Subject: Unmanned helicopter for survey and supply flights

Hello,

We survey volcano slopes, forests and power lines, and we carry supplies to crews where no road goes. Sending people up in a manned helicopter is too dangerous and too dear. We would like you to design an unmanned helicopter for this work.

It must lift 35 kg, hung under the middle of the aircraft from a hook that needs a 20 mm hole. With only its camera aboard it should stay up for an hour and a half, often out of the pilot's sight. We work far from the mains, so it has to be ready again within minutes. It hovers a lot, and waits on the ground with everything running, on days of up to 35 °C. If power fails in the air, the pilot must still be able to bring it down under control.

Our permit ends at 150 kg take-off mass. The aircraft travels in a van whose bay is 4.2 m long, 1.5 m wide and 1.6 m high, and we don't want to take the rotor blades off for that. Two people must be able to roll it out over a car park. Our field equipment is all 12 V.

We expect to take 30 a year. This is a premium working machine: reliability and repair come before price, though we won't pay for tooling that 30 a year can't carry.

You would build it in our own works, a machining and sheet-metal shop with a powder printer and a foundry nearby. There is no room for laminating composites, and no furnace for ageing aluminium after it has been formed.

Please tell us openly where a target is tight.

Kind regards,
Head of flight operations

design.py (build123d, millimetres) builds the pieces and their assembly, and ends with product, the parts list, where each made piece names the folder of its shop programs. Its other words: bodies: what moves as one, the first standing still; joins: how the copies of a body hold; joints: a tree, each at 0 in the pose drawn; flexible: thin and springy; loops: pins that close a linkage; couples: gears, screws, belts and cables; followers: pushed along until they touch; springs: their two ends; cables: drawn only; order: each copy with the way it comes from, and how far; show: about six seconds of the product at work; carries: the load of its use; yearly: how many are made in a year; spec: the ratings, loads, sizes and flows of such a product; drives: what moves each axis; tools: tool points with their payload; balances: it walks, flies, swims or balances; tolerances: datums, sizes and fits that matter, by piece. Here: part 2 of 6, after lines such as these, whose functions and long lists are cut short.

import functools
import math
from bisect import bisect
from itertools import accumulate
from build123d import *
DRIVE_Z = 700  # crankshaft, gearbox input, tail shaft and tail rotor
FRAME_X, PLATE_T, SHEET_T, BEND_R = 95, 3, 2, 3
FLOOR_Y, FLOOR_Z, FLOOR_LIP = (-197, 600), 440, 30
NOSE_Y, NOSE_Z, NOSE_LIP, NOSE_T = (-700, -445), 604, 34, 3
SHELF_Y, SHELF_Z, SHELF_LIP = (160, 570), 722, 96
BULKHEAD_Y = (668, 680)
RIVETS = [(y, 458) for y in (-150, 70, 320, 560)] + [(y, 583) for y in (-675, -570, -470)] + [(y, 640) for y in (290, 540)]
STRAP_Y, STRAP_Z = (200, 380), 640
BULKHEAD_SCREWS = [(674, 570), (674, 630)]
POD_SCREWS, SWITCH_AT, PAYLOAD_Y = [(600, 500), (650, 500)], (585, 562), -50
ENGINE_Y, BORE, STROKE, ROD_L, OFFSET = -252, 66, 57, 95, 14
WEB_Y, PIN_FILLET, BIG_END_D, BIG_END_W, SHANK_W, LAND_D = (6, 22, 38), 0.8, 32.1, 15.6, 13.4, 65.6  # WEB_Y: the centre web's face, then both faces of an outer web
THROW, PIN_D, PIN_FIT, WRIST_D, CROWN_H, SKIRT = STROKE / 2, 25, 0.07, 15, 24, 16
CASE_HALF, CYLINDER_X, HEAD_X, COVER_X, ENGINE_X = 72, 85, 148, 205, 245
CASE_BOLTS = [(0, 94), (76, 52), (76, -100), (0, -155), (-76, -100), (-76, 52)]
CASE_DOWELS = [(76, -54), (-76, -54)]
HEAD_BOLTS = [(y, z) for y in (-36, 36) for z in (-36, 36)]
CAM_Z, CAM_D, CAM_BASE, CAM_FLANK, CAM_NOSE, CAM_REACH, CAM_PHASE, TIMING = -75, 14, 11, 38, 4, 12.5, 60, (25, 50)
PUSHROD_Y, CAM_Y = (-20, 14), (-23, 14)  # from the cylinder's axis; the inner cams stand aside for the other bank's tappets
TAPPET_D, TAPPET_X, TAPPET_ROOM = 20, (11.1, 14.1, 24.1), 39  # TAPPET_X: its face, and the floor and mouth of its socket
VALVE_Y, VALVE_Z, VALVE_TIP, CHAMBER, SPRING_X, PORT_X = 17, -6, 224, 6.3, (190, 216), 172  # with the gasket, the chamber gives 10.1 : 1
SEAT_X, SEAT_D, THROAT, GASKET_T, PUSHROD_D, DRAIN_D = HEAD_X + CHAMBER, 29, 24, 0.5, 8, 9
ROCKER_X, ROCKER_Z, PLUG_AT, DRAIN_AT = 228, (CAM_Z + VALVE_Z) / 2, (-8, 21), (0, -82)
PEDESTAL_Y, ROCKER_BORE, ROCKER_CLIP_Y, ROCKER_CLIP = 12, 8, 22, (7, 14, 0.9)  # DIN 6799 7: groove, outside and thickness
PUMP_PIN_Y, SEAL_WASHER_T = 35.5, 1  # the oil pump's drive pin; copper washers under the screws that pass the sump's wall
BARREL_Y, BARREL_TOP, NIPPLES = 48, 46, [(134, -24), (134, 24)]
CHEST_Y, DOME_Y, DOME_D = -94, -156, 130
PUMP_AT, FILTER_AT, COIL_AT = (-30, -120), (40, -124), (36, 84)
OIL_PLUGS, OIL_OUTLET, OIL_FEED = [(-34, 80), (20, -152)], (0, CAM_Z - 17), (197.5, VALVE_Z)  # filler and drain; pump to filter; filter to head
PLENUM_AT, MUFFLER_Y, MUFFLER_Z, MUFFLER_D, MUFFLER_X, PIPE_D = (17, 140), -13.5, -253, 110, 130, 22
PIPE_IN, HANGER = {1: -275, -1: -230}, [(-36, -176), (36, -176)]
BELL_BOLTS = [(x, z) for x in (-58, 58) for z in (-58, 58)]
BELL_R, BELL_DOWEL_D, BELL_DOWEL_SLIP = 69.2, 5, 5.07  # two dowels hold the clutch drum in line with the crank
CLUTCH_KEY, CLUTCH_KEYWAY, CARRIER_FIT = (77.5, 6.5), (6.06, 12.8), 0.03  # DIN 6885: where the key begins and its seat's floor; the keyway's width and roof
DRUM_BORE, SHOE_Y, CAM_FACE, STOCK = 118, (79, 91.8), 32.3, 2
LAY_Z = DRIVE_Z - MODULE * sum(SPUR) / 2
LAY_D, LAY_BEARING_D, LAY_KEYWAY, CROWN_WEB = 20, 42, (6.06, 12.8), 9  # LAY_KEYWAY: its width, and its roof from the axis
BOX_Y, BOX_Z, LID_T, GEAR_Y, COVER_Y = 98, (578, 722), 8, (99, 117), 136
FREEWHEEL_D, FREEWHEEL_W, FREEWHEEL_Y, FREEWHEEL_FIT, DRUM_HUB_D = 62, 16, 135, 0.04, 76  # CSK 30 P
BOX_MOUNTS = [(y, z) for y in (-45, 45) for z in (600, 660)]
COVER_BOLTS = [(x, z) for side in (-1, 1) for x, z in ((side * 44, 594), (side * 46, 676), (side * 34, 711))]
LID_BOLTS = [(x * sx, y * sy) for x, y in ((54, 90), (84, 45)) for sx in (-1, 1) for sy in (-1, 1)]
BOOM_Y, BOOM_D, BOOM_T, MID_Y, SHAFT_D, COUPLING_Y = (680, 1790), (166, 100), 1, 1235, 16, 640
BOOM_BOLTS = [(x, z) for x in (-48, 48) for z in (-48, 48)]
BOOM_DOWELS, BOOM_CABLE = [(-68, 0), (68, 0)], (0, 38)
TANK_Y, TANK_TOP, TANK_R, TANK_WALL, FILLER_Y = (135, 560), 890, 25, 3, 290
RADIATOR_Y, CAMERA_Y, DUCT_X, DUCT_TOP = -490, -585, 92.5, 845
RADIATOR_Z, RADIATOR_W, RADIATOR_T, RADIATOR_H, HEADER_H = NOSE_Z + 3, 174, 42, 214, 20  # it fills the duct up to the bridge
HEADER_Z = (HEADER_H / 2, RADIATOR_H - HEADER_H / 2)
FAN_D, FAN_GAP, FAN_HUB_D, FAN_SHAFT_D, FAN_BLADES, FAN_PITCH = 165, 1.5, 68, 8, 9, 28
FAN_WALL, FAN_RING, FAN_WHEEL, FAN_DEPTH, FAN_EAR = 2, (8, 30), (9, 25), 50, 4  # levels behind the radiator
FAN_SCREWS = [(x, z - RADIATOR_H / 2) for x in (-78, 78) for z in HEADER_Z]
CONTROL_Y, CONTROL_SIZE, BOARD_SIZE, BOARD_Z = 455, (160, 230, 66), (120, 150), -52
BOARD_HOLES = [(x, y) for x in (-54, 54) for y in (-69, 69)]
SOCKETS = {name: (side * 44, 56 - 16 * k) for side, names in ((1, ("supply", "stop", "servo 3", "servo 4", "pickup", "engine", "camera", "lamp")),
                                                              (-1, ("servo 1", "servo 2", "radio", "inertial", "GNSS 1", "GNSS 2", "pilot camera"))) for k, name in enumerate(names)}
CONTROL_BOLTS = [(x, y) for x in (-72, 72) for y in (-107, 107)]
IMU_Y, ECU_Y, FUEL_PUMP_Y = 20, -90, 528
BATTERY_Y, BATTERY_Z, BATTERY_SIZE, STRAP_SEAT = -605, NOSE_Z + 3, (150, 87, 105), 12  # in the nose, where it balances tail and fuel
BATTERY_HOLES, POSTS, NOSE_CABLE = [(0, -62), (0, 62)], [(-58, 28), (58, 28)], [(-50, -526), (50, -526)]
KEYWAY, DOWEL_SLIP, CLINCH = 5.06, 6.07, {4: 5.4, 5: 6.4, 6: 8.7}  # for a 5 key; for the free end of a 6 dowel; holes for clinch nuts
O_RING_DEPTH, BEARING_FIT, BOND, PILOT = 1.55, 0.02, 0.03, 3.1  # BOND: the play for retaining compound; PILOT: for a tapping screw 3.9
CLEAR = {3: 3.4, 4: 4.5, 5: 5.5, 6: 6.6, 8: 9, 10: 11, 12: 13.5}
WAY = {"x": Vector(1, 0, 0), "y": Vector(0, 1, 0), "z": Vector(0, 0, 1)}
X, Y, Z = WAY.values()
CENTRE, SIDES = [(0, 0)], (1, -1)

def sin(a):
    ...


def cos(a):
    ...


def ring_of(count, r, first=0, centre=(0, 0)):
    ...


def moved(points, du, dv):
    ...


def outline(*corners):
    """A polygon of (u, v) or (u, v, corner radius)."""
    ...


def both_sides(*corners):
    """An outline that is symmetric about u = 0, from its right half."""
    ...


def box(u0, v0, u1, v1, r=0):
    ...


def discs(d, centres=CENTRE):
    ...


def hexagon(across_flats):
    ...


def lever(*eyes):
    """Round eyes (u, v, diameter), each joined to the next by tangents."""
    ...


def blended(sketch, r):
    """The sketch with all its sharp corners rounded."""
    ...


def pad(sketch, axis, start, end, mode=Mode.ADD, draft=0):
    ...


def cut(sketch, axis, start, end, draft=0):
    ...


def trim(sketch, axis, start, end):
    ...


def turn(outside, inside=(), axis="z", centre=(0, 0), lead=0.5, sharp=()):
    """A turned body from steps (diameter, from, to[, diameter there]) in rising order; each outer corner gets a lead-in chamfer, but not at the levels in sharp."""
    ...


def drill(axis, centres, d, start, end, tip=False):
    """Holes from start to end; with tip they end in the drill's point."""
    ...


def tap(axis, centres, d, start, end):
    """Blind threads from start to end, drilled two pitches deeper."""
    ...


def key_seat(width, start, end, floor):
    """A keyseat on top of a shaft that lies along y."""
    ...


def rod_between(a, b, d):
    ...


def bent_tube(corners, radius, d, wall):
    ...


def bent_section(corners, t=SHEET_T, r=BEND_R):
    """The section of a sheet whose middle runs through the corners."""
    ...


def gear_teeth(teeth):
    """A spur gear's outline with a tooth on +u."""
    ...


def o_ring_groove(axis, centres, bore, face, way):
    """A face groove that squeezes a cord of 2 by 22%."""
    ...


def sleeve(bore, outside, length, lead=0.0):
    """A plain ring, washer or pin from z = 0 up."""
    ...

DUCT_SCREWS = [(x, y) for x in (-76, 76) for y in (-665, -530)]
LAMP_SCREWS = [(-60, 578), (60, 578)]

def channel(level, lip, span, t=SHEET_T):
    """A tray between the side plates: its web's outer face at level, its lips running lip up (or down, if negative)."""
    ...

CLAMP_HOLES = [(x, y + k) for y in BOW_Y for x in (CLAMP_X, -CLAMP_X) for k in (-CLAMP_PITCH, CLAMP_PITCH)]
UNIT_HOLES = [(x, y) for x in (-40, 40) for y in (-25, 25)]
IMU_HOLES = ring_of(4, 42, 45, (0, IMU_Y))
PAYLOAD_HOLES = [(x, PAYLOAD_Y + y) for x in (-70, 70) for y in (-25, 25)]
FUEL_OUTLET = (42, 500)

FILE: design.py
RADIO_Y, FUEL_PUMP_HOLES, FLOOR_CABLE, STUB_AT = 420, [(-30, FUEL_PUMP_Y), (30, FUEL_PUMP_Y)], [(-45, 490), (45, 490)], (70, -112)


def make_floor():
    top = FLOOR_Z + SHEET_T
    with BuildPart() as part:
        channel(FLOOR_Z, FLOOR_LIP, FLOOR_Y)
        drill("x", RIVETS[:4], 5.1, -FRAME_X, FRAME_X)
        drill("z", CLAMP_HOLES + PAYLOAD_HOLES, CLINCH[6], FLOOR_Z, top)
        drill("z", moved(UNIT_HOLES, 0, ECU_Y) + moved(UNIT_HOLES, 0, RADIO_Y) + IMU_HOLES + FUEL_PUMP_HOLES + moved(CONTROL_BOLTS, 0, CONTROL_Y), CLEAR[4], FLOOR_Z, top)
        drill("z", FLOOR_CABLE, 32, FLOOR_Z, top)
        drill("z", [STUB_AT], 10.3, FLOOR_Z, top)
    return part.part


CAMERA_HOLES, RADIATOR_FEET, SENSOR_HOLES = ring_of(4, 50, 45, (0, CAMERA_Y)), [(-60, RADIATOR_Y), (60, RADIATOR_Y)], [(x, y) for x in (-21, 21) for y in (-688, -664)]


def make_nose_deck():
    with BuildPart() as part:
        channel(NOSE_Z, -NOSE_LIP, NOSE_Y, NOSE_T)
        drill("x", RIVETS[4:7], 5.1, -FRAME_X, FRAME_X)
        for holes, d in ((CAMERA_HOLES + SENSOR_HOLES + RADIATOR_FEET, CLEAR[5]), (DUCT_SCREWS, CLEAR[4]), ([(0, CAMERA_Y)], 40), (NOSE_CABLE, 20)):
            drill("z", holes, d, NOSE_Z - NOSE_T, NOSE_Z)
    return part.part


def make_tank_shelf():
    with BuildPart() as part:
        channel(SHELF_Z, -SHELF_LIP, SHELF_Y)
        drill("x", RIVETS[7:] + [(y, STRAP_Z) for y in STRAP_Y], CLINCH[5], -FRAME_X, FRAME_X)
        drill("z", [(x, y) for x in (-42, 42) for y in (225, 320, 410, FUEL_OUTLET[1])], 58.6, SHELF_Z - SHEET_T, SHELF_Z)
    return part.part


def make_bulkhead():
    front, back = BULKHEAD_Y
    with BuildPart() as part:
        pad(blended(box(-FRAME_X, 555, FRAME_X, 660) + discs(BOOM_D[0], [(0, DRIVE_Z)]), 8), "y", front, back)
        drill("y", [(0, DRIVE_Z)], 96, front, back)
        cut(box(-48, 566, 48, 606, 10), "y", front, back)
        drill("y", moved(BOOM_BOLTS, 0, DRIVE_Z), CLEAR[6], front, back)
        drill("y", moved(BOOM_DOWELS, 0, DRIVE_Z), DOWEL_SLIP, front, back)
        drill("y", LAMP_SCREWS, 5, front, back)
        for side in SIDES:
            tap("x", BULKHEAD_SCREWS, 6, side * FRAME_X, side * (FRAME_X - 14))
    return part.part


def make_payload_bracket():
    top = FLOOR_Z - 2
    with BuildPart() as part:
        pad(bent_section([(-84, top), (-46, top), (-46, top - 40), (46, top - 40), (46, top), (84, top)], 4, 5), "y", PAYLOAD_Y - 44, PAYLOAD_Y + 44)
        drill("z", PAYLOAD_HOLES, CLEAR[6], FLOOR_Z - 4, FLOOR_Z)
        drill("z", [(0, PAYLOAD_Y)], 20, top - 42, top - 38)
    return part.part


def make_sensor_bracket():
    """Two open cheeks that reach ahead of the nose."""
    top, cheek = NOSE_Z - NOSE_T, 34
    with BuildPart() as part:
        pad(bent_section([(-cheek, 523), (-cheek, top - 1), (cheek, top - 1), (cheek, 523)]), "y", -860, -655)
        trim(outline((-860, top), (-860, 523, 8), (-810, 523), (-690, 532, 10), (-655, 570), (-655, top)), "x", -40, 40)
        cut(box(-790, 542, -705, 584, 12), "x", -40, 40)
        drill("x", [(-832, 532), (-832, 568)], CLEAR[4], -40, 40)
        drill("z", SENSOR_HOLES, CLINCH[5], top - SHEET_T, top)
    return part.part


def pilot_camera():
    with BuildPart() as part:
        pad(box(-33, 520, 33, 580, 8), "y", -868, -812)
        turn([(40, -886, -868)], [(32, -886, -883), (0, -883, -868)], "y", (0, 550))
        for side in SIDES:
            drill("x", [(-832, 532), (-832, 568)], 4, side * 33, side * 23)
    return part.part


def camera_base():
    with BuildPart() as part:
        turn([(124, -42, 0)], [(40.1, -42, -25), (0, -25, 0)], lead=2)
        drill("z", ring_of(4, 50, 45), 5, 0, -10)
    return part.part


def camera_turret():
    with BuildPart() as part:
        revolve(Plane.XZ * outline((0, -25.5), (20, -25.5), (20, -43), (65, -43, 5), (65, -215, 55), (0, -215)), Axis.Z)
        drill("y", [(0, -140)], 56, -70, -54)
    return part.part


POD_AT, POD_Z = (FRAME_X + PLATE_T + 67, 650), 475


def make_pod_bracket():
    x, z = FRAME_X + 1.5 * PLATE_T, POD_Z + PLATE_T / 2
    with BuildPart() as part:
        pad(bent_section([(x, 514), (x, z), (x + 116, z)], PLATE_T), "y", 585, 700)
        trim(outline((x - 2, 585), (x + 116, 585, 25), (x + 116, 700, 25), (x + 20, 700), (x + 20, 665), (x - 2, 665)), "z", 470, 520)
        drill("x", POD_SCREWS, CLEAR[5], x - 2, x + 2)
        drill("z", moved([(0, -30), (0, 30)], *POD_AT), CLEAR[4], POD_Z, POD_Z + PLATE_T)
        drill("z", [POD_AT], 14, POD_Z, POD_Z + PLATE_T)
    return part.part


def link_radome():
    with BuildPart() as part:
        revolve(Plane.XZ * outline((0, 0), (58, 0, 6), (58, -66, 42), (0, -66)), Axis.Z)
        drill("z", [(0, -30), (0, 30)], 4, 0, -8)
    return part.part


def stub_antenna():
    with BuildPart() as part:
        turn([(12, -85, -12), (18, -12, 0), (10, 0, 10)])
    return part.part


def panel_nut(d):
    with BuildPart() as part:
        pad(hexagon(d + 4) - discs(d), "z", 0, 3)
    return part.part


def master_switch():
    with BuildPart() as part:
        turn([(16, -32, 0), (22, 0, 5)])
        pad(box(-10, -2.5, 10, 2.5, 2), "z", 5, 15)
    return part.part


def stop_button():
    with BuildPart() as part:
        turn([(16, -32, 0), (22, 0, 8), (12, 8, 14), (32, 14, 24, 28)])
    return part.part


# ---- Fuel and equipment
def tank_body(wall):
    half, slope = FRAME_X + PLATE_T - wall, wall * 1.03
    with BuildPart() as part:
        pad(outline((TANK_Y[0] + wall, SHELF_Z + wall), (TANK_Y[1] - wall, SHELF_Z + wall), (TANK_Y[1] - wall, TANK_TOP - 42 - slope), (410, TANK_TOP - wall), (TANK_Y[0] + wall, TANK_TOP - wall)), "x", -half, half)
        fillet(part.edges(), TANK_R - wall)
        for (x, y), level, way, high, r in (((0, FILLER_Y), TANK_TOP, 1, 52, 30), (FUEL_OUTLET, SHELF_Z, -1, 10, 26), ((-42, 225), SHELF_Z, -1, 10, 26)):  # the neck, and two sumps that sit in holes of the shelf
            foot, end = level - way * wall, level + way * (high - wall)
            boss = outline((0, foot - way * 5), (r + 4, foot - way * 5), (r + 4, foot), (r - wall, foot, 3 + wall), (r - wall, end, 6 - wall), (0, end))
            revolve(Plane((x, y, 0), X, -Y) * boss, Axis((x, y, 0), Z))
    return part.part


def make_fuel_tank():
    with BuildPart() as part:
        add(tank_body(0))
        add(tank_body(TANK_WALL), mode=Mode.SUBTRACT)
        drill("z", [(0, FILLER_Y)], 44, TANK_TOP + 40, TANK_TOP + 60)
        drill("z", [FUEL_OUTLET], 14, SHELF_Z - 10, SHELF_Z)
    return part.part


def filler_cap():
    with BuildPart() as part:
        turn([(44, -12, 0), (60, 0, 14)], lead=1.5)
        pad(box(-26, -4, 26, 4, 3), "z", 14, 22)
    return part.part


def nipple(d, bore):
    with BuildPart() as part:
        turn([(d, -d, 0), (d + 5, 0, 4), (d + 1, 4, 16), (d + 3, 16, 22, d)], [(bore, -d, 22)], lead=0.3)
    return part.part


def tank_outlet():
    """Its bead spreads the rubber bush behind the tank's wall."""
    with BuildPart() as part:
        turn([(8, -13, -9, 11), (9.6, -9, 0), (15, 0, 3), (8, 3, 14), (9.5, 14, 19, 7.5)], [(6, -13, 19)], lead=0)
    return part.part


def make_tank_strap():
    x = FRAME_X + PLATE_T + 0.5
    with BuildPart() as part:
        pad(bent_section([(-x, STRAP_Z - 10), (-x, TANK_TOP + 0.5), (x, TANK_TOP + 0.5), (x, STRAP_Z - 10)], 1, TANK_R), "y", -10, 10)
        drill("x", [(0, STRAP_Z)], CLEAR[5], -x - 1, x + 1)
    return part.part


def battery():
    w, d, h = BATTERY_SIZE
    with BuildPart() as part:
        pad(box(-w / 2, -d / 2, w / 2, d / 2, 4), "z", 0, h)
        fillet(part.faces().sort_by(Axis.Z)[-1].edges(), 2.5)
        pad(discs(12, POSTS), "z", h, h + 8)
        drill("z", POSTS, 6, h + 8, h - 3)
    return part.part


def terminal_fuse():
    """It stands on the battery's plus post, under an insulating cap."""
    with BuildPart() as part:
        pad(box(-11, -11, 11, 34, 4), "z", 0, 16)
        drill("z", CENTRE, CLEAR[6], 0, 16)
    return part.part


def battery_pad():
    with BuildPart() as part:
        pad(box(-15, -35, 15, 35), "z", 0, 6)
    return part.part


def make_battery_strap():
    """It squeezes its foam pad from 6 to 4."""
    y, foot, top = BATTERY_SIZE[1] / 2 + 5.5, STRAP_SEAT + SHEET_T / 2, BATTERY_SIZE[2] + 4 + SHEET_T / 2
    with BuildPart() as part:
        pad(bent_section([(-y - 22, foot), (-y, foot), (-y, top), (y, top), (y, foot), (y + 22, foot)], r=2), "x", -15, 15)
        drill("z", BATTERY_HOLES, CLEAR[5], STRAP_SEAT, STRAP_SEAT + SHEET_T)
    return part.part


def damper():
    with BuildPart() as part:
        turn([(14, 0, 14)], lead=1)
        drill("z", CENTRE, 4, 0, 6.5)
        drill("z", CENTRE, 4, 14, 7.5)
    return part.part


def inertial_unit():
    with BuildPart() as part:
        pad(box(-37, -37, 37, 37, 7), "z", 0, 2)
        pad(box(-24, -24, 24, 24, 4), "z", 2, 40)
        pad(box(-12, -7, 12, 7, 2), "z", 40, 48)
        drill("z", ring_of(4, 42, 45), CLEAR[4], 0, 2)
    return part.part


def make_control_box():
    """An open tub under the floor, from its rim down."""
    w, d, h = CONTROL_SIZE
    x, y = w / 2 - 3, d / 2 - 3
    quarter = [(x, y - 22, 9), (x - 22, y, 9)]
    with BuildPart() as part:
        pad(box(-w / 2, -d / 2, w / 2, d / 2, 9), "z", -h, 0)
        cut(both_sides(*[(u, -v, r) for u, v, r in quarter[::-1]], *quarter), "z", -h + 3, 0)
        pad(discs(9, BOARD_HOLES), "z", -h + 3, BOARD_Z)
        drill("z", [(0, y - 8)], 6, -h, -h + 3)  # drain
        tap("z", CONTROL_BOLTS, 4, 0, -9)
        tap("z", BOARD_HOLES, 3, BOARD_Z, BOARD_Z - 7.5)
    return part.part


def make_control_board():
    with BuildPart() as part:
        pad(box(-BOARD_SIZE[0] / 2, -BOARD_SIZE[1] / 2, BOARD_SIZE[0] / 2, BOARD_SIZE[1] / 2), "z", 0, 1.6)
        drill("z", BOARD_HOLES, 3.2, 0, 1.6)
        drill("z", moved([(-3.2, -6.2), (-3.2, 6.2)], *SOCKETS["supply"]), 3, 0, 1.6)  # the supply plug's pegs
    return part.part


def grommet(d, wall, bore):
    with BuildPart() as part:
        turn([(d + 2.5, -3, 0), (d, 0, wall), (d + 6, wall, wall + 3)], [(bore, -3, wall + 3)])
    return part.part


def radiator():
    """It stands across the back of the duct on two rubber feet, and two more hold its top between the duct's walls."""
    w, t, top, (low, high) = RADIATOR_W / 2, RADIATOR_T / 2, RADIATOR_H - HEADER_H, HEADER_Z
    with BuildPart() as part:
        for level in (0, top):
            pad(box(-w, -t, w, t, 3), "z", level, level + HEADER_H)
        pad(Sketch() + [box(x - 1, 1 - t, x + 1, t - 1) for x in range(-85, 86, 10)], "z", HEADER_H, top)
        pad(Sketch() + [box(-85, z - 0.4, 85, z + 0.4) for z in range(HEADER_H + 15, top, 16)], "y", 1 - t, t - 1)
        pad(discs(17, [(-30, low), (60, high)]), "y", t, 36)
        pad(discs(12, [(-55, high)]), "y", t, 36)  # temperature sensor
        pad(discs(16, [(68, high)]), "y", -t, -36)  # filler neck and pressure cap
        turn([(22, high - 9, high + 16), (32, high + 16, high + 26)], centre=(68, -36), lead=2)
        drill("z", moved(RADIATOR_FEET, 0, -RADIATOR_Y), 5, 0, 10)
        drill("y", moved(FAN_SCREWS, 0, RADIATOR_H / 2), 5, t, t - 10)
        for side in SIDES:
            drill("x", [(0, high)], 5, side * w, side * (w - 10))
    return part.part


def fan_shroud():
    """The fan's fixed part, from the radiator's back: shroud, guard, and the motor with its plug. Its ears have steel sleeves."""
    w, h, bore, (plenum, mouth) = RADIATOR_W / 2, RADIATOR_H / 2 - HEADER_H, FAN_D + 2 * FAN_GAP, FAN_RING
    with BuildPart() as part:
        pad(box(-w, -h, w, h, 3), "y", 0, plenum)
        for x, z in FAN_SCREWS:
            pad(lever((x, z, 13), (x, math.copysign(h, z), 13)), "y", 0, FAN_EAR)
        cut(box(FAN_WALL - w, FAN_WALL - h, w - FAN_WALL, h - FAN_WALL, 1), "y", 0, plenum - FAN_WALL)
        pad(discs(bore + 2 * FAN_WALL), "y", plenum, mouth)
        drill("y", CENTRE, bore, 0, mouth)
        struts = [Rot(0, 0, a) * box(0, -2, (bore + FAN_WALL) / 2, 2) for a in range(0, 360, 60)]
        pad(Sketch() + struts + [discs(d + 3) - discs(d) for d in range(FAN_HUB_D + 24, FAN_D - 10, 25)], "y", mouth - 3, mouth)
        turn([(FAN_SHAFT_D, FAN_WHEEL[0] + 4, FAN_WHEEL[1] + 1), (FAN_HUB_D, FAN_WHEEL[1] + 1, FAN_DEPTH)], axis="y", lead=1)
        pad(box(-9, -FAN_HUB_D / 2 - 12, 9, 0, 2), "y", mouth + 4, FAN_DEPTH - 4)
        drill("y", FAN_SCREWS, CLEAR[5], 0, FAN_EAR)
    return part.part


def fan_impeller():
    """Turning right-handed about y, it draws the air aft through the core."""
    front, back = FAN_WHEEL
    with BuildPart() as blade:  # flat blades
        pad(Pos((front + back) / 2, 0) * Rot(0, 0, -FAN_PITCH) * box(-0.8, -15, 0.8, 15), "x", FAN_HUB_D / 4, FAN_D / 2)
        trim(discs(FAN_D), "y", front, back)
    with BuildPart() as part:
        turn([(FAN_HUB_D, front, back)], [(0, front, front + 3.9), (FAN_SHAFT_D + 0.06, front + 3.9, back)], "y")
        add([Rot(0, 360 * k / FAN_BLADES, 0) * blade.part for k in range(FAN_BLADES)])
    return part.part


# ---- Engine. Its cylinders, heads and valve gear are drawn for the port side, about their own axis
def case_outline(grow=0):
    return both_sides((50, 105, 30), (CYLINDER_X + grow, 60, 12), (CYLINDER_X + grow, -112, 12), (46, -166, 20))


def case_room():
    return blended(both_sides((44, 98), (68, 52), (68, -112), (42, -159)) - discs(20, [CASE_BOLTS[0], CASE_BOLTS[3]]), 11)


def tub(sketch, axis, start, end, r=4):
    """The room of a casting: drafted, with a fillet round its floor."""
    with BuildPart() as room:
        pad(sketch, axis, start, end, draft=1.5)
        fillet(room.faces().sort_by(Axis((0, 0, 0), WAY[axis] * (end - start)))[-1].edges(), r)
    return room.part


BELL_DOWELS = ring_of(2, BELL_R, 45)


def crankcase_casting(way):
    """A tub with the bosses of a main bearing and a cam bearing on its floor; way 1: the rear half, -1: the front one."""
    split, floor = -way * STOCK, way * (CASE_HALF - 4)
    with BuildPart() as part:
        pad(case_outline(STOCK + 1.5), "y", split, way * (CASE_HALF + STOCK), draft=1)
        if way < 0:
            pad(both_sides((49, -150), (49, -187, 9)), "y", split, -12, draft=1)  # muffler lug
        add(tub(case_room(), "y", split, way * (CASE_HALF - 6)), mode=Mode.SUBTRACT)
        pad(discs(68), "y", floor, way * (40 - STOCK), draft=2)
        cut(discs(47), "y", way * (40 - STOCK), way * 52, draft=2)
        cut(discs(33), "y", way * 52, way * 67, draft=2)
        for centre, d, top in [((0, CAM_Z), 56, 54), *[(c, 30, 52) for c in BELL_BOLTS], *[(c, 18, 60) for c in BELL_DOWELS]] if way > 0 else [((0, CAM_Z), 26, CAM_FACE)]:
            pad(discs(d, [centre]), "y", floor, way * (top - STOCK), draft=2)
    return part.part


def crankcase_half(way):
    add(crankcase_casting(way))
    trim(box(-CYLINDER_X, -200, CYLINDER_X, 120), "y", 0, way * CASE_HALF)
    cut(discs(72), "y", 0, way * 40)
    cut(discs(60 if way > 0 else 32, [(0, CAM_Z)]), "y", 0, way * (54 if way > 0 else CAM_FACE))
    drill("y", CENTRE, 51.98, way * 40, way * 55)
    drill("y", CENTRE, 38, way * 55, way * CASE_HALF)
    drill("y", CASE_DOWELS, 6 if way > 0 else DOWEL_SLIP, 0, way * 9)
    for side in SIDES:
        face, y = side * CYLINDER_X, side * OFFSET
        drill("x", [(y, 0)], BORE + 6.1, face, side * 60)
        drill("x", [p for p in moved(HEAD_BOLTS, y, 0) if p[0] * way > 0], 8, face, side * 58)
        drill("x", [(y + side * k, CAM_Z) for k in PUSHROD_Y if (y + side * k) * way > 0], PUSHROD_D, face, side * 60)
        drill("x", [p for p in [(y + DRAIN_AT[0], DRAIN_AT[1])] if p[0] * way > 0], DRAIN_D, face, side * 60)  # oil from the head to the sump


OIL_PUMP_SCREWS, BAFFLE_SCREWS = [(-17, CAM_Z - 14), (17, CAM_Z - 14)], [(-38, -113), (-38, -129)]


def make_rear_crankcase():
    with BuildPart() as part:
        crankcase_half(1)
        drill("y", CENTRE, 40, CASE_HALF, CASE_HALF - 7)  # lip seal
        drill("y", [(0, CAM_Z)], CAM_D, 54, 68)
        tap("y", CASE_BOLTS, 6, 0, 19)
        tap("y", BELL_BOLTS, 8, CASE_HALF, CASE_HALF - 14)
        drill("y", BELL_DOWELS, BELL_DOWEL_D, CASE_HALF, CASE_HALF - 9, tip=True)
        drill("y", OIL_PUMP_SCREWS, CLEAR[5], 54, CASE_HALF)
        drill("y", BAFFLE_SCREWS, CLEAR[4], 60, CASE_HALF)
        drill("y", [OIL_OUTLET], 8, 54, CASE_HALF)
    return part.part


def make_front_crankcase():
    with BuildPart() as part:
        crankcase_half(-1)
        cut(discs(32, [(0, CAM_Z)]) - discs(20, [(0, CAM_Z)]), "y", -CAM_FACE, -TAPPET_ROOM)
        drill("y", [(0, CAM_Z)], CAM_D, -CAM_FACE, -CASE_HALF)
        drill("y", HANGER, 6, 0, -12)
        drill("y", CASE_BOLTS, CLEAR[6], 0, -CASE_HALF)
        drill("y", CASE_DOWELS, 6, -CASE_HALF, -CASE_HALF + 9)
        drill("y", [(14, -120), (0, 62)], 14, -60, -CASE_HALF)  # oil drain and breather of the timing chest
        drill("y", OIL_PLUGS, 9, -60, -CASE_HALF)
    return part.part


STATOR_SCREWS, PICKUP_AT, PICKUP_SEAT, LEAD_AT = ring_of(3, 27, 90), (-49, 13), DOME_Y + 2, (43, 14)
PUMP_SCREWS, COIL_SCREWS = [(PUMP_AT[0] + x, PUMP_AT[1] + z) for x, z in ((-24, 16), (-6, -29))], moved([(-14, 0), (14, 0)], *COIL_AT)


def front_cover_casting():
    split = -CASE_HALF + STOCK
    with BuildPart() as part:
        pad(case_outline(), "y", split, CHEST_Y - 6, draft=1)
        add(tub(discs(DOME_D + 4), "y", CHEST_Y, DOME_Y + 4, 9))
        for a in range(54, 400, 72):  # ribs round the boss
            pad(lever((20 * cos(a), 20 * sin(a), 7), (52 * cos(a), 52 * sin(a), 7)), "y", DOME_Y + 5, DOME_Y, draft=5)
        pad(discs(46), "y", DOME_Y + 5, DOME_Y - 4, draft=3)
        pad(discs(22, [PICKUP_AT]), "y", DOME_Y + 7, PICKUP_SEAT - STOCK, draft=3)
        add(tub(blended(discs(DOME_D - 5) + discs(113, [(0, CAM_Z)]) + box(-30, 30, 30, 74), 11), "y", split, CHEST_Y + 3), mode=Mode.SUBTRACT)
        add(tub(discs(DOME_D - 7), "y", -CASE_HALF - 10, DOME_Y + 10), mode=Mode.SUBTRACT)
        pad(discs(68), "y", DOME_Y + 8, -134 + STOCK, draft=2)
    return part.part


def make_front_cover():
    face = -CASE_HALF
    with BuildPart() as part:
        add(front_cover_casting())
        trim(box(-100, -200, 100, 120), "y", face, -200)
        cut(discs(72), "y", face, -134)
        tap("y", STATOR_SCREWS, 5, -134, -144)
        drill("y", CASE_BOLTS, CLEAR[6], face, CHEST_Y - 6)
        drill("y", CASE_BOLTS, 11, CHEST_Y, CHEST_Y - 6)
        drill("y", CASE_DOWELS, DOWEL_SLIP, face, face - 9)
        tap("y", PUMP_SCREWS + COIL_SCREWS, 5, CHEST_Y - 6, CHEST_Y + 2)
        drill("y", [FILTER_AT], 16, CHEST_Y - 6, face)  # the filter's stud oils the timing gears
        drill("y", OIL_PLUGS, 12, CHEST_Y - 6, face)
        drill("y", [PICKUP_AT], 10, DOME_Y, DOME_Y + 12)  # crank pickup
        drill("y", [PICKUP_AT], 17, PICKUP_SEAT - STOCK, PICKUP_SEAT)  # its spot face sets the gap of 1
        drill("y", [LEAD_AT], 11, DOME_Y, DOME_Y + 12)  # generator lead
    return part.part


def crank_web(way, steps):
    """A web with its journal; the pin on the port side is the rear one."""
    web = [(96, *WEB_Y[1:]), (32, WEB_Y[2], 40), *steps]
    turn(web if way > 0 else [(d, -b, -a) for d, a, b in web[::-1]], axis="y")
    drill("y", [(way * THROW, 0)], PIN_D, way * WEB_Y[1], way * WEB_Y[2])
    tap("y", CENTRE, 8, way * steps[-1][2], way * (steps[-1][2] - 16))


def make_rear_crank():
    with BuildPart() as part:
        crank_web(1, [(25, 40, 74), (20 + CARRIER_FIT, 74, 91.5)])
        key_seat(6, CLUTCH_KEY[0] - 3, 98, CLUTCH_KEY[1])  # open at the end, where the shoe cover shuts it
    return part.part


def make_front_crank():
    with BuildPart() as part:
        crank_web(-1, [(25, 40, 74), (20, 74, 103.5)])
        key_seat(5, -101.5, -76.5, 7)
    return part.part


def make_centre_web():
    with BuildPart() as part:
        pad(discs(96), "y", -WEB_Y[0], WEB_Y[0])
        for way in SIDES:
            turn([(PIN_D + PIN_FIT, *sorted((0, way * WEB_Y[2])))], axis="y", centre=(way * THROW, 0))
        fillet([e for e in part.edges().filter_by(GeomType.CIRCLE) if e.radius < PIN_D and abs(e.arc_center.Y) < WEB_Y[1]], PIN_FILLET)
    return part.part


def make_connecting_rod():
    """The needles run in its big eye, which is case-hardened and ground."""
    with BuildPart() as part:
        pad(blended(discs(42) + discs(24, [(ROD_L, 0)]) + outline((10, -10), (ROD_L, -7), (ROD_L, 7), (10, 10)), 12), "z", -SHANK_W / 2, SHANK_W / 2)
        for way in SIDES:
            cut(lever((30, 0, 12), (ROD_L - 22, 0, 9)), "z", way * SHANK_W / 2, way * 2)
        pad(discs(40), "z", -BIG_END_W / 2, BIG_END_W / 2)
        drill("z", CENTRE, BIG_END_D, -BIG_END_W / 2, BIG_END_W / 2)
        drill("z", [(ROD_L, 0)], WRIST_D - 0.05, -7, 7)
    return part.part


RING_GROOVES = (CROWN_H - 6, CROWN_H - 11)


def make_piston():
    """About its pin, the crown toward +z; the ring lands have room to grow with the heat."""
    d, (top, oil) = BORE - 0.08, RING_GROOVES
    with BuildPart() as part:
        turn([(d, -SKIRT, oil - 2), (d, oil - 2, oil, LAND_D), (60.6, oil, oil + 1.5), (LAND_D, oil + 1.5, top), (60.6, top, top + 1.5), (LAND_D, top + 1.5, CROWN_H)], [(58, -SKIRT, -11), (0, -11, CROWN_H)], lead=0)
        cut(box(-23, -7.3, 23, 7.3, 7), "z", -SKIRT, 16)
        drill("y", CENTRE, WRIST_D + 0.03, -40, 40)
    return part.part


def make_pin_plug():
    """It keeps the piston pin off the cylinder's wall."""
    with BuildPart() as part:
        turn([(9.04, -8, 0), (14.8, 0, 4)], lead=0.5)
    return part.part


def piston_ring():
    with BuildPart() as part:
        pad(discs(BORE - 0.01) - discs(61) - box(0, -0.2, BORE, 0.2), "z", 0, 1.45)
    return part.part


def barrel_outline():
    return both_sides((BARREL_Y, BARREL_TOP, 10), (BARREL_Y, -50, 10), (32, -92, 10))


JACKET_R = 40


def water_jacket():
    """It leads the coolant from one nipple, right round the bore, to the other."""
    with BuildSketch() as sketch:
        SlotArc(Edge.make_circle(JACKET_R, start_angle=110, end_angle=430), 7)
    return sketch.sketch


def oil_ways(start, end, d, side=1):
    drill("x", [(side * y, CAM_Z) for y in PUSHROD_Y], d, start, end)
    drill("x", [DRAIN_AT], DRAIN_D, start, end)


def make_head_gasket():
    with BuildPart() as part:
        pad(barrel_outline(), "x", HEAD_X - GASKET_T, HEAD_X)
        for holes, d in ((CENTRE, BORE + 0.6), (HEAD_BOLTS, CLEAR[8]), ([(JACKET_R * cos(a), JACKET_R * sin(a)) for a in (55, 70, 110, 125)], 6)):
            drill("x", holes, d, HEAD_X - GASKET_T, HEAD_X)
        oil_ways(HEAD_X - GASKET_T, HEAD_X, 11)
    return part.part


def make_cylinder():
    """Open-deck water jacket; the bore is plated."""
    with BuildPart() as part:
        pad(barrel_outline(), "x", CYLINDER_X, HEAD_X - GASKET_T)
        pad(discs(BORE + 6), "x", 61, CYLINDER_X)
        drill("x", CENTRE, BORE, 61, HEAD_X)
        cut(water_jacket(), "x", HEAD_X - 22, HEAD_X)
        drill("x", HEAD_BOLTS, CLEAR[8], CYLINDER_X, HEAD_X)
        oil_ways(CYLINDER_X, HEAD_X, 11)
        cut(box(96, -66, 138, -50, 7.5), "y", -BARREL_Y, BARREL_Y)
        drill("z", NIPPLES, 10, BARREL_TOP, 31)
    return part.part


EXHAUST_SCREWS, INTAKE_SCREWS, LID_SCREWS = [(PORT_X, VALVE_Z - 18), (PORT_X, VALVE_Z + 18)], [(PORT_X, -12), (PORT_X + 24, VALVE_Y)], [(0, -28), (0, -57)]
PEDESTAL_X = 239

def make_cylinder_head(side=1):
    valves = [(y, VALVE_Z) for y in (-VALVE_Y, VALVE_Y)]
    with BuildPart() as part:
        pad(barrel_outline(), "x", HEAD_X, COVER_X)
        pad(box(-PEDESTAL_Y, -63, PEDESTAL_Y, -22, 4), "x", COVER_X, PEDESTAL_X)
        drill("x", CENTRE, BORE, HEAD_X, SEAT_X)
        cut(water_jacket(), "x", HEAD_X, HEAD_X + 9)
        cut(box(158, -66, 195, -46, 7.5), "y", -BARREL_Y, BARREL_Y)
        drill("x", valves, SEAT_D, SEAT_X, SEAT_X + 5)
        drill("x", valves, THROAT, SEAT_X, PORT_X + 8)
        drill("x", valves, 10, SEAT_X, COVER_X)
        drill("x", valves, 21, COVER_X, SPRING_X[0])
        drill("y", [(PORT_X, VALVE_Z)], 21, -BARREL_Y, -VALVE_Y)
        drill("y", [(PORT_X, VALVE_Z)], 26, -BARREL_Y, -BARREL_Y + 1.5)  # exhaust gasket
        drill("z", [(PORT_X, VALVE_Y)], THROAT - 1, BARREL_TOP, VALVE_Z)
        drill("y", [OIL_FEED], 8, BARREL_Y, VALVE_Y + 6)
        drill("x", [PLUG_AT], 10, SEAT_X, COVER_X)
        drill("x", [PLUG_AT], 22, COVER_X, SEAT_X + 19)
        drill("x", HEAD_BOLTS, CLEAR[8], HEAD_X, COVER_X)
        oil_ways(HEAD_X, COVER_X, PUSHROD_D, side)
        drill("y", [(ROCKER_X, ROCKER_Z)], ROCKER_BORE, -PEDESTAL_Y, PEDESTAL_Y)
        tap("x", LID_SCREWS, 5, PEDESTAL_X, PEDESTAL_X - 10)
        tap("y", EXHAUST_SCREWS, 5, -BARREL_Y, -BARREL_Y + 10)
        tap("z", INTAKE_SCREWS, 5, BARREL_TOP, BARREL_TOP - 8)
        if side < 0:
            mirror(about=Plane.YZ, mode=Mode.REPLACE)
    return part.part


def cover_rim():
    """The rocker cover's outline, and the room inside it."""
    return both_sides((BARREL_Y, 8, 12), (BARREL_Y, -50, 10), (32, -92, 10)), both_sides((BARREL_Y - 3, 5, 9), (BARREL_Y - 3, -49.5, 8), (30, -89, 8))


def make_rocker_cover():
    """It seats on the rockers' pedestal, and squeezes its gasket from 1 to 0.8."""
    outside, room = cover_rim()
    with BuildPart() as part:
        pad(outside, "x", COVER_X + 0.8, ENGINE_X - 2.75)
        cut(room, "x", COVER_X, PEDESTAL_X)
        drill("x", LID_SCREWS, CLEAR[5], PEDESTAL_X, ENGINE_X)
    return part.part


def make_cover_gasket():
    outside, room = cover_rim()
    with BuildPart() as part:
        pad(outside - room, "x", COVER_X, COVER_X + 1)
    return part.part


def make_valve_seat():
    with BuildPart() as part:
        turn([(SEAT_D + 0.08, SEAT_X, SEAT_X + 5)], [(THROAT + 3, SEAT_X, SEAT_X + 1.5, THROAT), (THROAT, SEAT_X + 1.5, SEAT_X + 5)], "x", lead=0.4, sharp=(SEAT_X,))
    return part.part


def make_valve_guide():
    floor = SPRING_X[0]
    with BuildPart() as part:
        turn([(10.04, floor - 14, floor), (12.6, floor, floor + 13)], [(6, floor - 14, floor + 13)], "x", lead=0.3)
    return part.part


def make_valve():
    face, groove = [(THROAT + 3.4, SEAT_X - 1.7, SEAT_X - 0.2), (THROAT + 3.4, SEAT_X - 0.2, SEAT_X + 1.5, THROAT)], SPRING_X[1] + 3
    with BuildPart() as part:
        turn([*face, (THROAT, SEAT_X + 1.5, SEAT_X + 5, 5.96), (5.96, SEAT_X + 5, groove), (4, groove, groove + 0.8), (5.96, groove + 0.8, VALVE_TIP)], axis="x", lead=0.2)
    return part.part


def make_spring_retainer():
    with BuildPart() as part:
        turn([(12.8, -3, 0), (18, 0, 3)], [(6.1, -3, 3)], lead=0.3)
    return part.part


def e_clip(groove, outside, thick):  # DIN 6799
    with BuildPart() as part:
        pad(discs(outside) - discs(groove) - box(-0.425 * groove, 0, 0.425 * groove, outside), "z", 0, thick)
    return part.part


def make_valve_spring():
    return sleeve(13, 18, SPRING_X[1] - SPRING_X[0])


ROCKER_REACH, LASH = VALVE_Z - ROCKER_Z, 0.12


def make_rocker():
    """A screw at the valve's end sets the lash."""
    with BuildPart() as part:
        pad(blended(discs(16) + lever((LASH, -ROCKER_REACH, 8), (2, -12, 7), (1, 0, 7)) + outline((-2, 0), (4, 0), (4, ROCKER_REACH + 5, 1), (-2, ROCKER_REACH + 5, 1)), 3.5), "z", -4.8, 4.8)
        drill("z", CENTRE, ROCKER_BORE, -5, 5)
        drill("x", [(ROCKER_REACH, 0)], 5, -2, 4)
    return part.part


ROCKER_SEATS = [(ROCKER_BORE - 0.04, -ROCKER_CLIP_Y, -PEDESTAL_Y), (ROCKER_BORE + 0.03, -PEDESTAL_Y, PEDESTAL_Y), (ROCKER_BORE - 0.04, PEDESTAL_Y, ROCKER_CLIP_Y)]


def make_rocker_shaft():
    """Pressed through the pedestal, with a rocker and a clip on each end."""
    (groove, _, thick), clip = ROCKER_CLIP, ROCKER_CLIP_Y
    land, end = clip + thick + 0.05, clip + 3
    with BuildPart() as part:
        turn([(ROCKER_BORE - 0.1, -end, -land), (groove, -land, -clip), *ROCKER_SEATS, (groove, clip, land), (ROCKER_BORE - 0.1, land, end)], lead=0.4, sharp=(-land, -clip, clip, land))
    return part.part


def make_pushrod():
    with BuildPart() as part:
        turn([(PUSHROD_D - 0.05, TAPPET_X[1], VALVE_TIP)], axis="x", lead=0.3)
    return part.part


TAPPET_BORE = PUSHROD_D - 0.08


def make_tappet():
    """A flat foot, pressed on its pushrod."""
    face, floor, mouth = TAPPET_X
    with BuildPart() as part:
        turn([(TAPPET_D, face, floor), (12, floor, mouth)], [(0, face, floor), (TAPPET_BORE, floor, mouth)], "x", lead=0.3)
        fillet([e for e in part.edges().filter_by(GeomType.CIRCLE) if abs(e.radius - 6) < 0.01 and e.arc_center.X < floor + 1], 0.8)
    return part.part


def make_camshaft():
    with BuildPart() as part:
        turn([(CAM_D - 0.05, -67, -32), (CAM_D + 0.04, -32, 32), (CAM_D - 0.05, 32, 89)], lead=0.4)
        drill("x", [(0, 85.5), (0, -PUMP_PIN_Y)], 3, -10, 10)
    return part.part


def make_cam():
    """Two convex flanks join base circle and nose, for a flat tappet."""
    to_base, to_nose, nose = CAM_FLANK - CAM_BASE, CAM_FLANK - CAM_NOSE, Vector(CAM_REACH, 0)
    u = (to_base ** 2 - to_nose ** 2 + CAM_REACH ** 2) / (2 * CAM_REACH)
    centre = Vector(u, -math.sqrt(to_base ** 2 - u ** 2))
    start, end = [centre + (p - centre).normalized() * CAM_FLANK for p in (Vector(), nose)]
    with BuildPart() as part:
        with BuildSketch():
            with BuildLine():
                RadiusArc((-CAM_BASE, 0), start, CAM_BASE)
                RadiusArc(start, end, CAM_FLANK)
                RadiusArc(end, (CAM_REACH + CAM_NOSE, 0), CAM_NOSE)
                mirror(about=Plane.XZ)
            make_face()
        extrude(amount=4, both=True)
        drill("z", CENTRE, CAM_D, -4, 4)
    return part.part


def make_crank_gear():
    with BuildPart() as part:
        pad(gear_teeth(TIMING[0]), "z", 0, 12)
        cut(discs(20) + box(-KEYWAY / 2, 0, KEYWAY / 2, 12.3), "z", 0, 12)
    return part.part


def make_cam_gear():
    with BuildPart() as part:
        pad(gear_teeth(TIMING[1]), "z", 74, 82)
        turn([(26, 81, 89)])
        drill("z", CENTRE, CAM_D, 74, 89)
        drill("z", ring_of(6, 29, 30), 22, 74, 82)
        drill("x", [(0, 85.5)], 3, -15, 15)
    return part.part


def generator_rotor():
    with BuildPart() as part:
        turn([(110, -128, -90), (34, -90, -86)], [(93, -128, -104), (20, -104, -86)], "y")
        cut(box(-2.5, 0, 2.5, 12.3), "y", -104, -86)
        cut(Sketch() + [Rot(0, 0, a) * box(44, -5, 57, 5) for a in range(30, 360, 30)], "y", -128, -125)  # twelve notches less one, for the crank pickup
    return part.part


def generator_stator():
    with BuildPart() as part:
        pad(discs(68) + [outline(*[(r * cos(a + k), r * sin(a + k)) for r, k in ((30, -10), (45.5, -10), (45.5, 10), (30, 10))]) for a in range(0, 360, 30)], "y", -130, -112)
        pad(discs(66), "y", -134, -130)
        drill("y", CENTRE, 42, -134, -112)
        drill("y", STATOR_SCREWS, CLEAR[5], -134, -112)
    return part.part


def oil_pump():
    """A trochoid pump round the camshaft, with its pickup and strainer."""
    with BuildPart() as part:
        pad(discs(44, [(0, CAM_Z)]) + discs(12, OIL_PUMP_SCREWS), "y", TAPPET_ROOM, 54)
        add(rod_between((0, 43, CAM_Z - 18), (14, 43, -132), 12))
        turn([(32, -143, -136), (32, -136, -128, 14)], centre=(14, 43))
        drill("y", [(0, CAM_Z)], 20.1, TAPPET_ROOM, 54)
        drill("y", OIL_PUMP_SCREWS, 5, 54, 42)
        drill("y", [OIL_OUTLET], 6, 54, 46)
    return part.part


def oil_pump_rotor():
    """The hub of the pump's inner rotor, in the camshaft's axes; the camshaft's cross pin drives it by a slot."""
    with BuildPart() as part:
        turn([(20, -53.9, -CAM_FACE)], [(CAM_D, -53.9, -CAM_FACE)], lead=0.3)
        cut(box(-1.55, -PUMP_PIN_Y - 2, 1.55, -CAM_FACE), "x", -10, 10)
    return part.part


def make_baffle():
    y = CASE_HALF - 7
    with BuildPart() as part:
        pad(bent_section([(-46, y), (-18, y), (-18, -28)]), "z", -136, -106)
        drill("y", BAFFLE_SCREWS, CLINCH[4], y - 1, y + 1)
    return part.part


def water_pump():
    face = CHEST_Y - 6
    with BuildPart() as part:
        pad(lever((*PUMP_SCREWS[0], 13), (*PUMP_AT, 48), (*PUMP_SCREWS[1], 13)), "y", face, face - 8)
        turn([(18, face - 60, face - 42), (30, face - 42, face - 32, 46), (46, face - 32, face - 8)], axis="y", centre=PUMP_AT)
        add(rod_between((PUMP_AT[0], face - 22, PUMP_AT[1]), (PUMP_AT[0] + 20, face - 22, PUMP_AT[1] + 36), 16))
        drill("y", PUMP_SCREWS, CLEAR[5], face, face - 8)
    return part.part


def oil_filter():
    with BuildPart() as part:
        turn([(16, -16, 0), (50, 0, 48), (50, 48, 54, 38)], lead=1)
        add([rod_between((0, 0, 5), (39 * cos(a), 39 * sin(a), 5), 7) for a in (20, 65)])  # inlet and outlet
    return part.part


def ignition_coil():
    face = CHEST_Y - 6
    with BuildPart() as part:
        pad(box(COIL_AT[0] - 20, COIL_AT[1] - 7, COIL_AT[0] + 20, COIL_AT[1] + 14, 4), "y", face, face - 8)
        pad(box(COIL_AT[0] - 20, COIL_AT[1] + 6, COIL_AT[0] + 20, COIL_AT[1] + 44, 8), "y", face - 4, face - 40)
        drill("y", COIL_SCREWS, CLEAR[5], face, face - 8)
    return part.part


def spark_plug():
    with BuildPart() as part:
        turn([(10, -19, 0), (15, 0, 8)])
        pad(hexagon(16), "z", 8, 16)
        turn([(10, 16, 48), (6, 48, 56)])
    return part.part


def plug_cap():
    with BuildPart() as part:
        turn([(17, 0, 52)], [(9.7, 0, 20), (6, 20, 28), (0, 28, 52)], lead=1)
        add(rod_between((0, 0, 42), (0, 26, 42), 13))
    return part.part


def runner(side, d, past=0):
    y, top = side * OFFSET + VALVE_Y, 187 - 17
    way = [(side * PORT_X, y, BARREL_TOP + 8 - past), (side * (PORT_X - 8), y, 100), (side * 125, PLENUM_AT[0], top - 14), (side * 78, PLENUM_AT[0], top), (side * 8, PLENUM_AT[0], PLENUM_AT[1] + 4)]
    path = Edge.make_spline([Vector(p) for p in way], [Z, Vector(-side, 0, -0.45)])
    return Solid.sweep(Face(Wire.make_circle(d / 2, Plane(way[0]))), Wire([path]))


INJECTOR_Z, INJECTOR_EAR, THROTTLE_Y, THROTTLE_SCREWS = 72, 16.5, 47, [(22, -24), (-22, 24)]


def make_intake_manifold():
    with BuildPart() as part:
        turn([(62, -8, THROTTLE_Y)], axis="y", centre=(0, PLENUM_AT[1]), lead=4)
        for side in SIDES:
            y, screws = side * OFFSET + VALVE_Y, [(side * x, side * OFFSET + k) for x, k in INTAKE_SCREWS]
            pad(lever((*screws[0], 13), (side * PORT_X, y, 38), (*screws[1], 13)), "z", BARREL_TOP, BARREL_TOP + 8)
            add(runner(side, 34, 1))
            add(rod_between((side * (PORT_X + 6), y, INJECTOR_Z), (side * (PORT_X + 19), y, INJECTOR_Z), 18))
            add(rod_between((side * (PORT_X + 2), y + side * INJECTOR_EAR, INJECTOR_Z), (side * (PORT_X + 19), y + side * INJECTOR_EAR, INJECTOR_Z), 10))
        pad(discs(11, moved(THROTTLE_SCREWS, 0, PLENUM_AT[1])), "y", THROTTLE_Y - 16, THROTTLE_Y)
        for side in SIDES:
            y = side * OFFSET + VALVE_Y
            add(runner(side, 28), mode=Mode.SUBTRACT)
            drill("z", [(side * PORT_X, y)], THROAT, BARREL_TOP, BARREL_TOP + 10)
            o_ring_groove("z", [(side * PORT_X, y)], 27, BARREL_TOP, 1)
            drill("z", [(side * x, side * OFFSET + k) for x, k in INTAKE_SCREWS], CLEAR[5], BARREL_TOP, BARREL_TOP + 8)
            drill("x", [(y, INJECTOR_Z)], 12.3, side * PORT_X, side * (PORT_X + 20))
            drill("x", [(y + side * INJECTOR_EAR, INJECTOR_Z)], PILOT, side * (PORT_X + 19), side * (PORT_X + 7.5))
        drill("y", [(0, PLENUM_AT[1])], 52, -3, THROTTLE_Y - 12)
        drill("y", [(0, PLENUM_AT[1])], 40.6, THROTTLE_Y - 12, THROTTLE_Y)
        o_ring_groove("y", [(0, PLENUM_AT[1])], 44, THROTTLE_Y, -1)
        drill("y", moved(THROTTLE_SCREWS, 0, PLENUM_AT[1]), PILOT, THROTTLE_Y, THROTTLE_Y - 14)
    return part.part


def injector():
    with BuildPart() as part:
        turn([(10.6, -10, -4.4), (9, -4.4, -1.6), (11.7, -1.6, 0), (17, 0, 30), (9, 30, 44)], lead=0.3)
        pad(lever((0, 0, 16), (INJECTOR_EAR, 0, 10)), "z", 0, 3)
        drill("z", [(INJECTOR_EAR, 0)], CLEAR[4], 0, 3)
        pad(box(-6, 0, 6, 22, 2), "z", 16, 28)
    return part.part


def throttle_body():
    """Along y from the manifold's face, with its servo on the port side."""
    with BuildPart() as part:
        turn([(40, -12, 0), (48, 0, 40), (40, 40, 50)], axis="y")
        pad(lever((*THROTTLE_SCREWS[0], 12), (0, 0, 52), (*THROTTLE_SCREWS[1], 12)), "y", 0, 4)
        drill("y", THROTTLE_SCREWS, CLEAR[4], 0, 4)
        pad(box(2, -18, 38, 18, 6), "x", 15, 58)
        drill("y", CENTRE, 32, -12, 52)
        drill("x", [(20, 0)], 6.06, -22, 30)
    return part.part


def butterfly():
    with BuildPart() as part:
        add(rod_between((-21.5, 0, 0), (29.5, 0, 0), 6))
        pad(discs(31), "y", -0.6, 0.6)
    return part.part


def air_filter():
    with BuildPart() as part:
        turn([(50, 0, 12), (96, 12, 42)], [(40, 0, 12), (70, 12, 38), (0, 38, 42)], "y", lead=2)
    return part.part


def pipe_corners(side):
    face = side * OFFSET - BARREL_Y
    return [(side * PORT_X, face, VALVE_Z), (side * PORT_X, face - 100, VALVE_Z), (side * PORT_X, MUFFLER_Y, PIPE_IN[side]), (side * 90, MUFFLER_Y, PIPE_IN[side])]


PIPE_R = 44


def make_exhaust_pipe(side=1):
    """Pipes and muffler are welded into one, and get a heat-resistant paint."""
    return bent_tube(pipe_corners(side), PIPE_R, PIPE_D, 1)


def outlet_corners():
    return [(-20, MUFFLER_Y, PIPE_IN[1]), (-PORT_X, MUFFLER_Y, PIPE_IN[1]), (-PORT_X, MUFFLER_Y - 80, PIPE_IN[1])]


def make_tail_pipe():
    return bent_tube(outlet_corners(), PIPE_R, PIPE_D, 1)


def make_exhaust_flange():
    with BuildPart() as part:
        pad(lever((-18, 0, 14), (0, 0, 36), (18, 0, 14)), "z", 0, 4)
        drill("z", CENTRE, PIPE_D + 0.2, 0, 4)
        drill("z", [(-18, 0), (18, 0)], 5.2, 0, 4)
    return part.part


def make_muffler_shell():
    with BuildPart() as part:
        turn([(MUFFLER_D, -MUFFLER_X, MUFFLER_X)], [(MUFFLER_D - 2, -MUFFLER_X, MUFFLER_X)], lead=0)
    return part.part


def make_muffler_wall(holes=2):
    """An end or a partition; three chambers lie between them."""
    with BuildPart() as part:
        pad(discs(MUFFLER_D - 2.2), "z", 0, 1.5)
        drill("z", [(0, PIPE_IN[s] - MUFFLER_Z) for s in SIDES[:holes]], PIPE_D + 0.2, 0, 1.5)
    return part.part


def make_muffler_hanger():
    with BuildPart() as part:
        pad(both_sides((48, MUFFLER_Z + MUFFLER_D / 2), (48, -168, 7), (24, -168, 3), (16, -184, 5)), "z", 0, 3)
        drill("z", HANGER, CLEAR[6], 0, 3)
    return part.part


# ---- Centrifugal clutch: three shoes slide out 1 mm on the carrier's lugs against a garter spring. They bite at 3100 rpm, and carry 110 N m at 6000
def make_shoe_carrier():
    with BuildPart() as part:
        pad(discs(110), "y", 76, SHOE_Y[0] - 0.2)
        pad(discs(34), "y", 74, 92)
        pad(blended(discs(34) + [Rot(0, 0, a) * box(0, -5, 44.5, 5) for a in (90, 210, 330)], 3.5), "y", 76, 92)
        cut(discs(20) + box(-CLUTCH_KEYWAY[0] / 2, 0, CLUTCH_KEYWAY[0] / 2, CLUTCH_KEYWAY[1]), "y", 74, 92)
    return part.part


def shoe_sector(r0, r1):
    return (discs(2 * r1) - discs(2 * r0)) & outline((0, 0), *[(120 * cos(a), 120 * sin(a)) for a in (34, 90, 146)])


def make_clutch_shoe():
    with BuildPart() as part:
        pad(shoe_sector(37, 56), "y", *SHOE_Y)
        cut(box(-5.1, 28, 5.1, 45.5, 3.2), "y", *SHOE_Y)
        cut(discs(108.4) - discs(94), "y", SHOE_Y[1] - 7.2, SHOE_Y[1])
    return part.part


def make_shoe_cover():
    return sleeve(8.4, 110, 3)


def clutch_lining():
    with BuildPart() as part:
        pad(shoe_sector(56, DRUM_BORE / 2), "y", *SHOE_Y)
    return part.part


def garter_spring():
    with BuildPart() as part:
        Torus(50.5, 3.5)
    return part.part


def make_clutch_drum():
    back = -ENGINE_Y - FREEWHEEL_Y
    seat = back - FREEWHEEL_W
    with BuildPart() as part:
        turn([(DRUM_BORE + 6, 78, 104), (DRUM_HUB_D, 104, back)], [(DRUM_BORE, 78, 100), (FREEWHEEL_D - 5, 100, seat), (FREEWHEEL_D - FREEWHEEL_FIT, seat, back)], "y")
    return part.part


# ---- Main gearbox: a spur stage, a lay shaft that passes under the mast, a bevel stage up to the mast and a second spur stage to the tail
def gear_case_casting():
    low, top = BOX_Z[0], BOX_Z[1] + STOCK
    with BuildPart() as part:
        pad(gear_outline(BOX_Y + 4.5), "z", top, low, draft=1)
        for y in (-45, 45):  # pads for the frame
            pad(box(-FRAME_X - 4.5, y - 14, FRAME_X + 4.5, y + 14, 6), "z", top, low + 4, draft=1)
        pad(discs(22), "z", low + 2, DRAIN_Z - STOCK, draft=3)
        cut(discs(9), "z", DRAIN_Z - STOCK, low + 2, draft=5)  # the drain's boss is cast hollow, so that it freezes with the floor; the tap drill cleans it out
        add(tub(gear_room(), "z", top, low + 6), mode=Mode.SUBTRACT)
    return part.part


def gear_outline(end):
    return both_sides((66, -end, 10), (91, -68, 10), (91, 68, 10), (66, end, 10))


def gear_room():
    quarter = [(85.5, 26, 12), (72, 44, 12), (72, 62, 12), (46, 86, 12)]
    return both_sides(*[(x, -y, r) for x, y, r in quarter[::-1]], *quarter)


def make_gear_case():
    top = BOX_Z[1]
    with BuildPart() as part:
        add(gear_case_casting())
        trim(box(-FRAME_X, -BOX_Y, FRAME_X, BOX_Y), "z", DRAIN_Z, top)
        for way in SIDES:
            face = way * BOX_Y
            drill("y", [(0, LAY_Z)], LAY_BEARING_D - BEARING_FIT, face, way * 86)
            drill("y", [(0, LAY_Z)], 36, face, way * 80)
            drill("y", [(0, DRIVE_Z)], 32 - BEARING_FIT, face, way * 89)
            drill("y", [(0, DRIVE_Z)], 26, face, way * 80)
            drill("y", COVER_BOLTS, 6, face, way * 74)
            drill("y", COVER_DOWELS, 6, face, way * 89)
            tap("x", BOX_MOUNTS, 8, way * FRAME_X, way * 82)
        tap("z", LID_BOLTS, 5, top, top - 10)
        drill("z", LID_DOWELS, 6, top, top - 9)
        drill("z", CENTRE, 12, DRAIN_Z, BOX_Z[0] + 8)  # magnetic plug
        drill("x", [(0, SIGHT_Z)], 16, 80, FRAME_X)
    return part.part


COVER_DOWELS, LID_DOWELS, SIGHT_Z, DRAIN_Z = [(-55, 630), (55, 630)], [(-68, 76), (68, -76)], 618, BOX_Z[0] - 6
TOWER_BOLTS, DECK_BOLTS, BELL_SCREWS, BREATHER_AT, SPEED_AT = ring_of(6, 42), ring_of(3, 34, 30), ring_of(6, BELL_R), (-66, 0), (30, LAY_Z + 30)
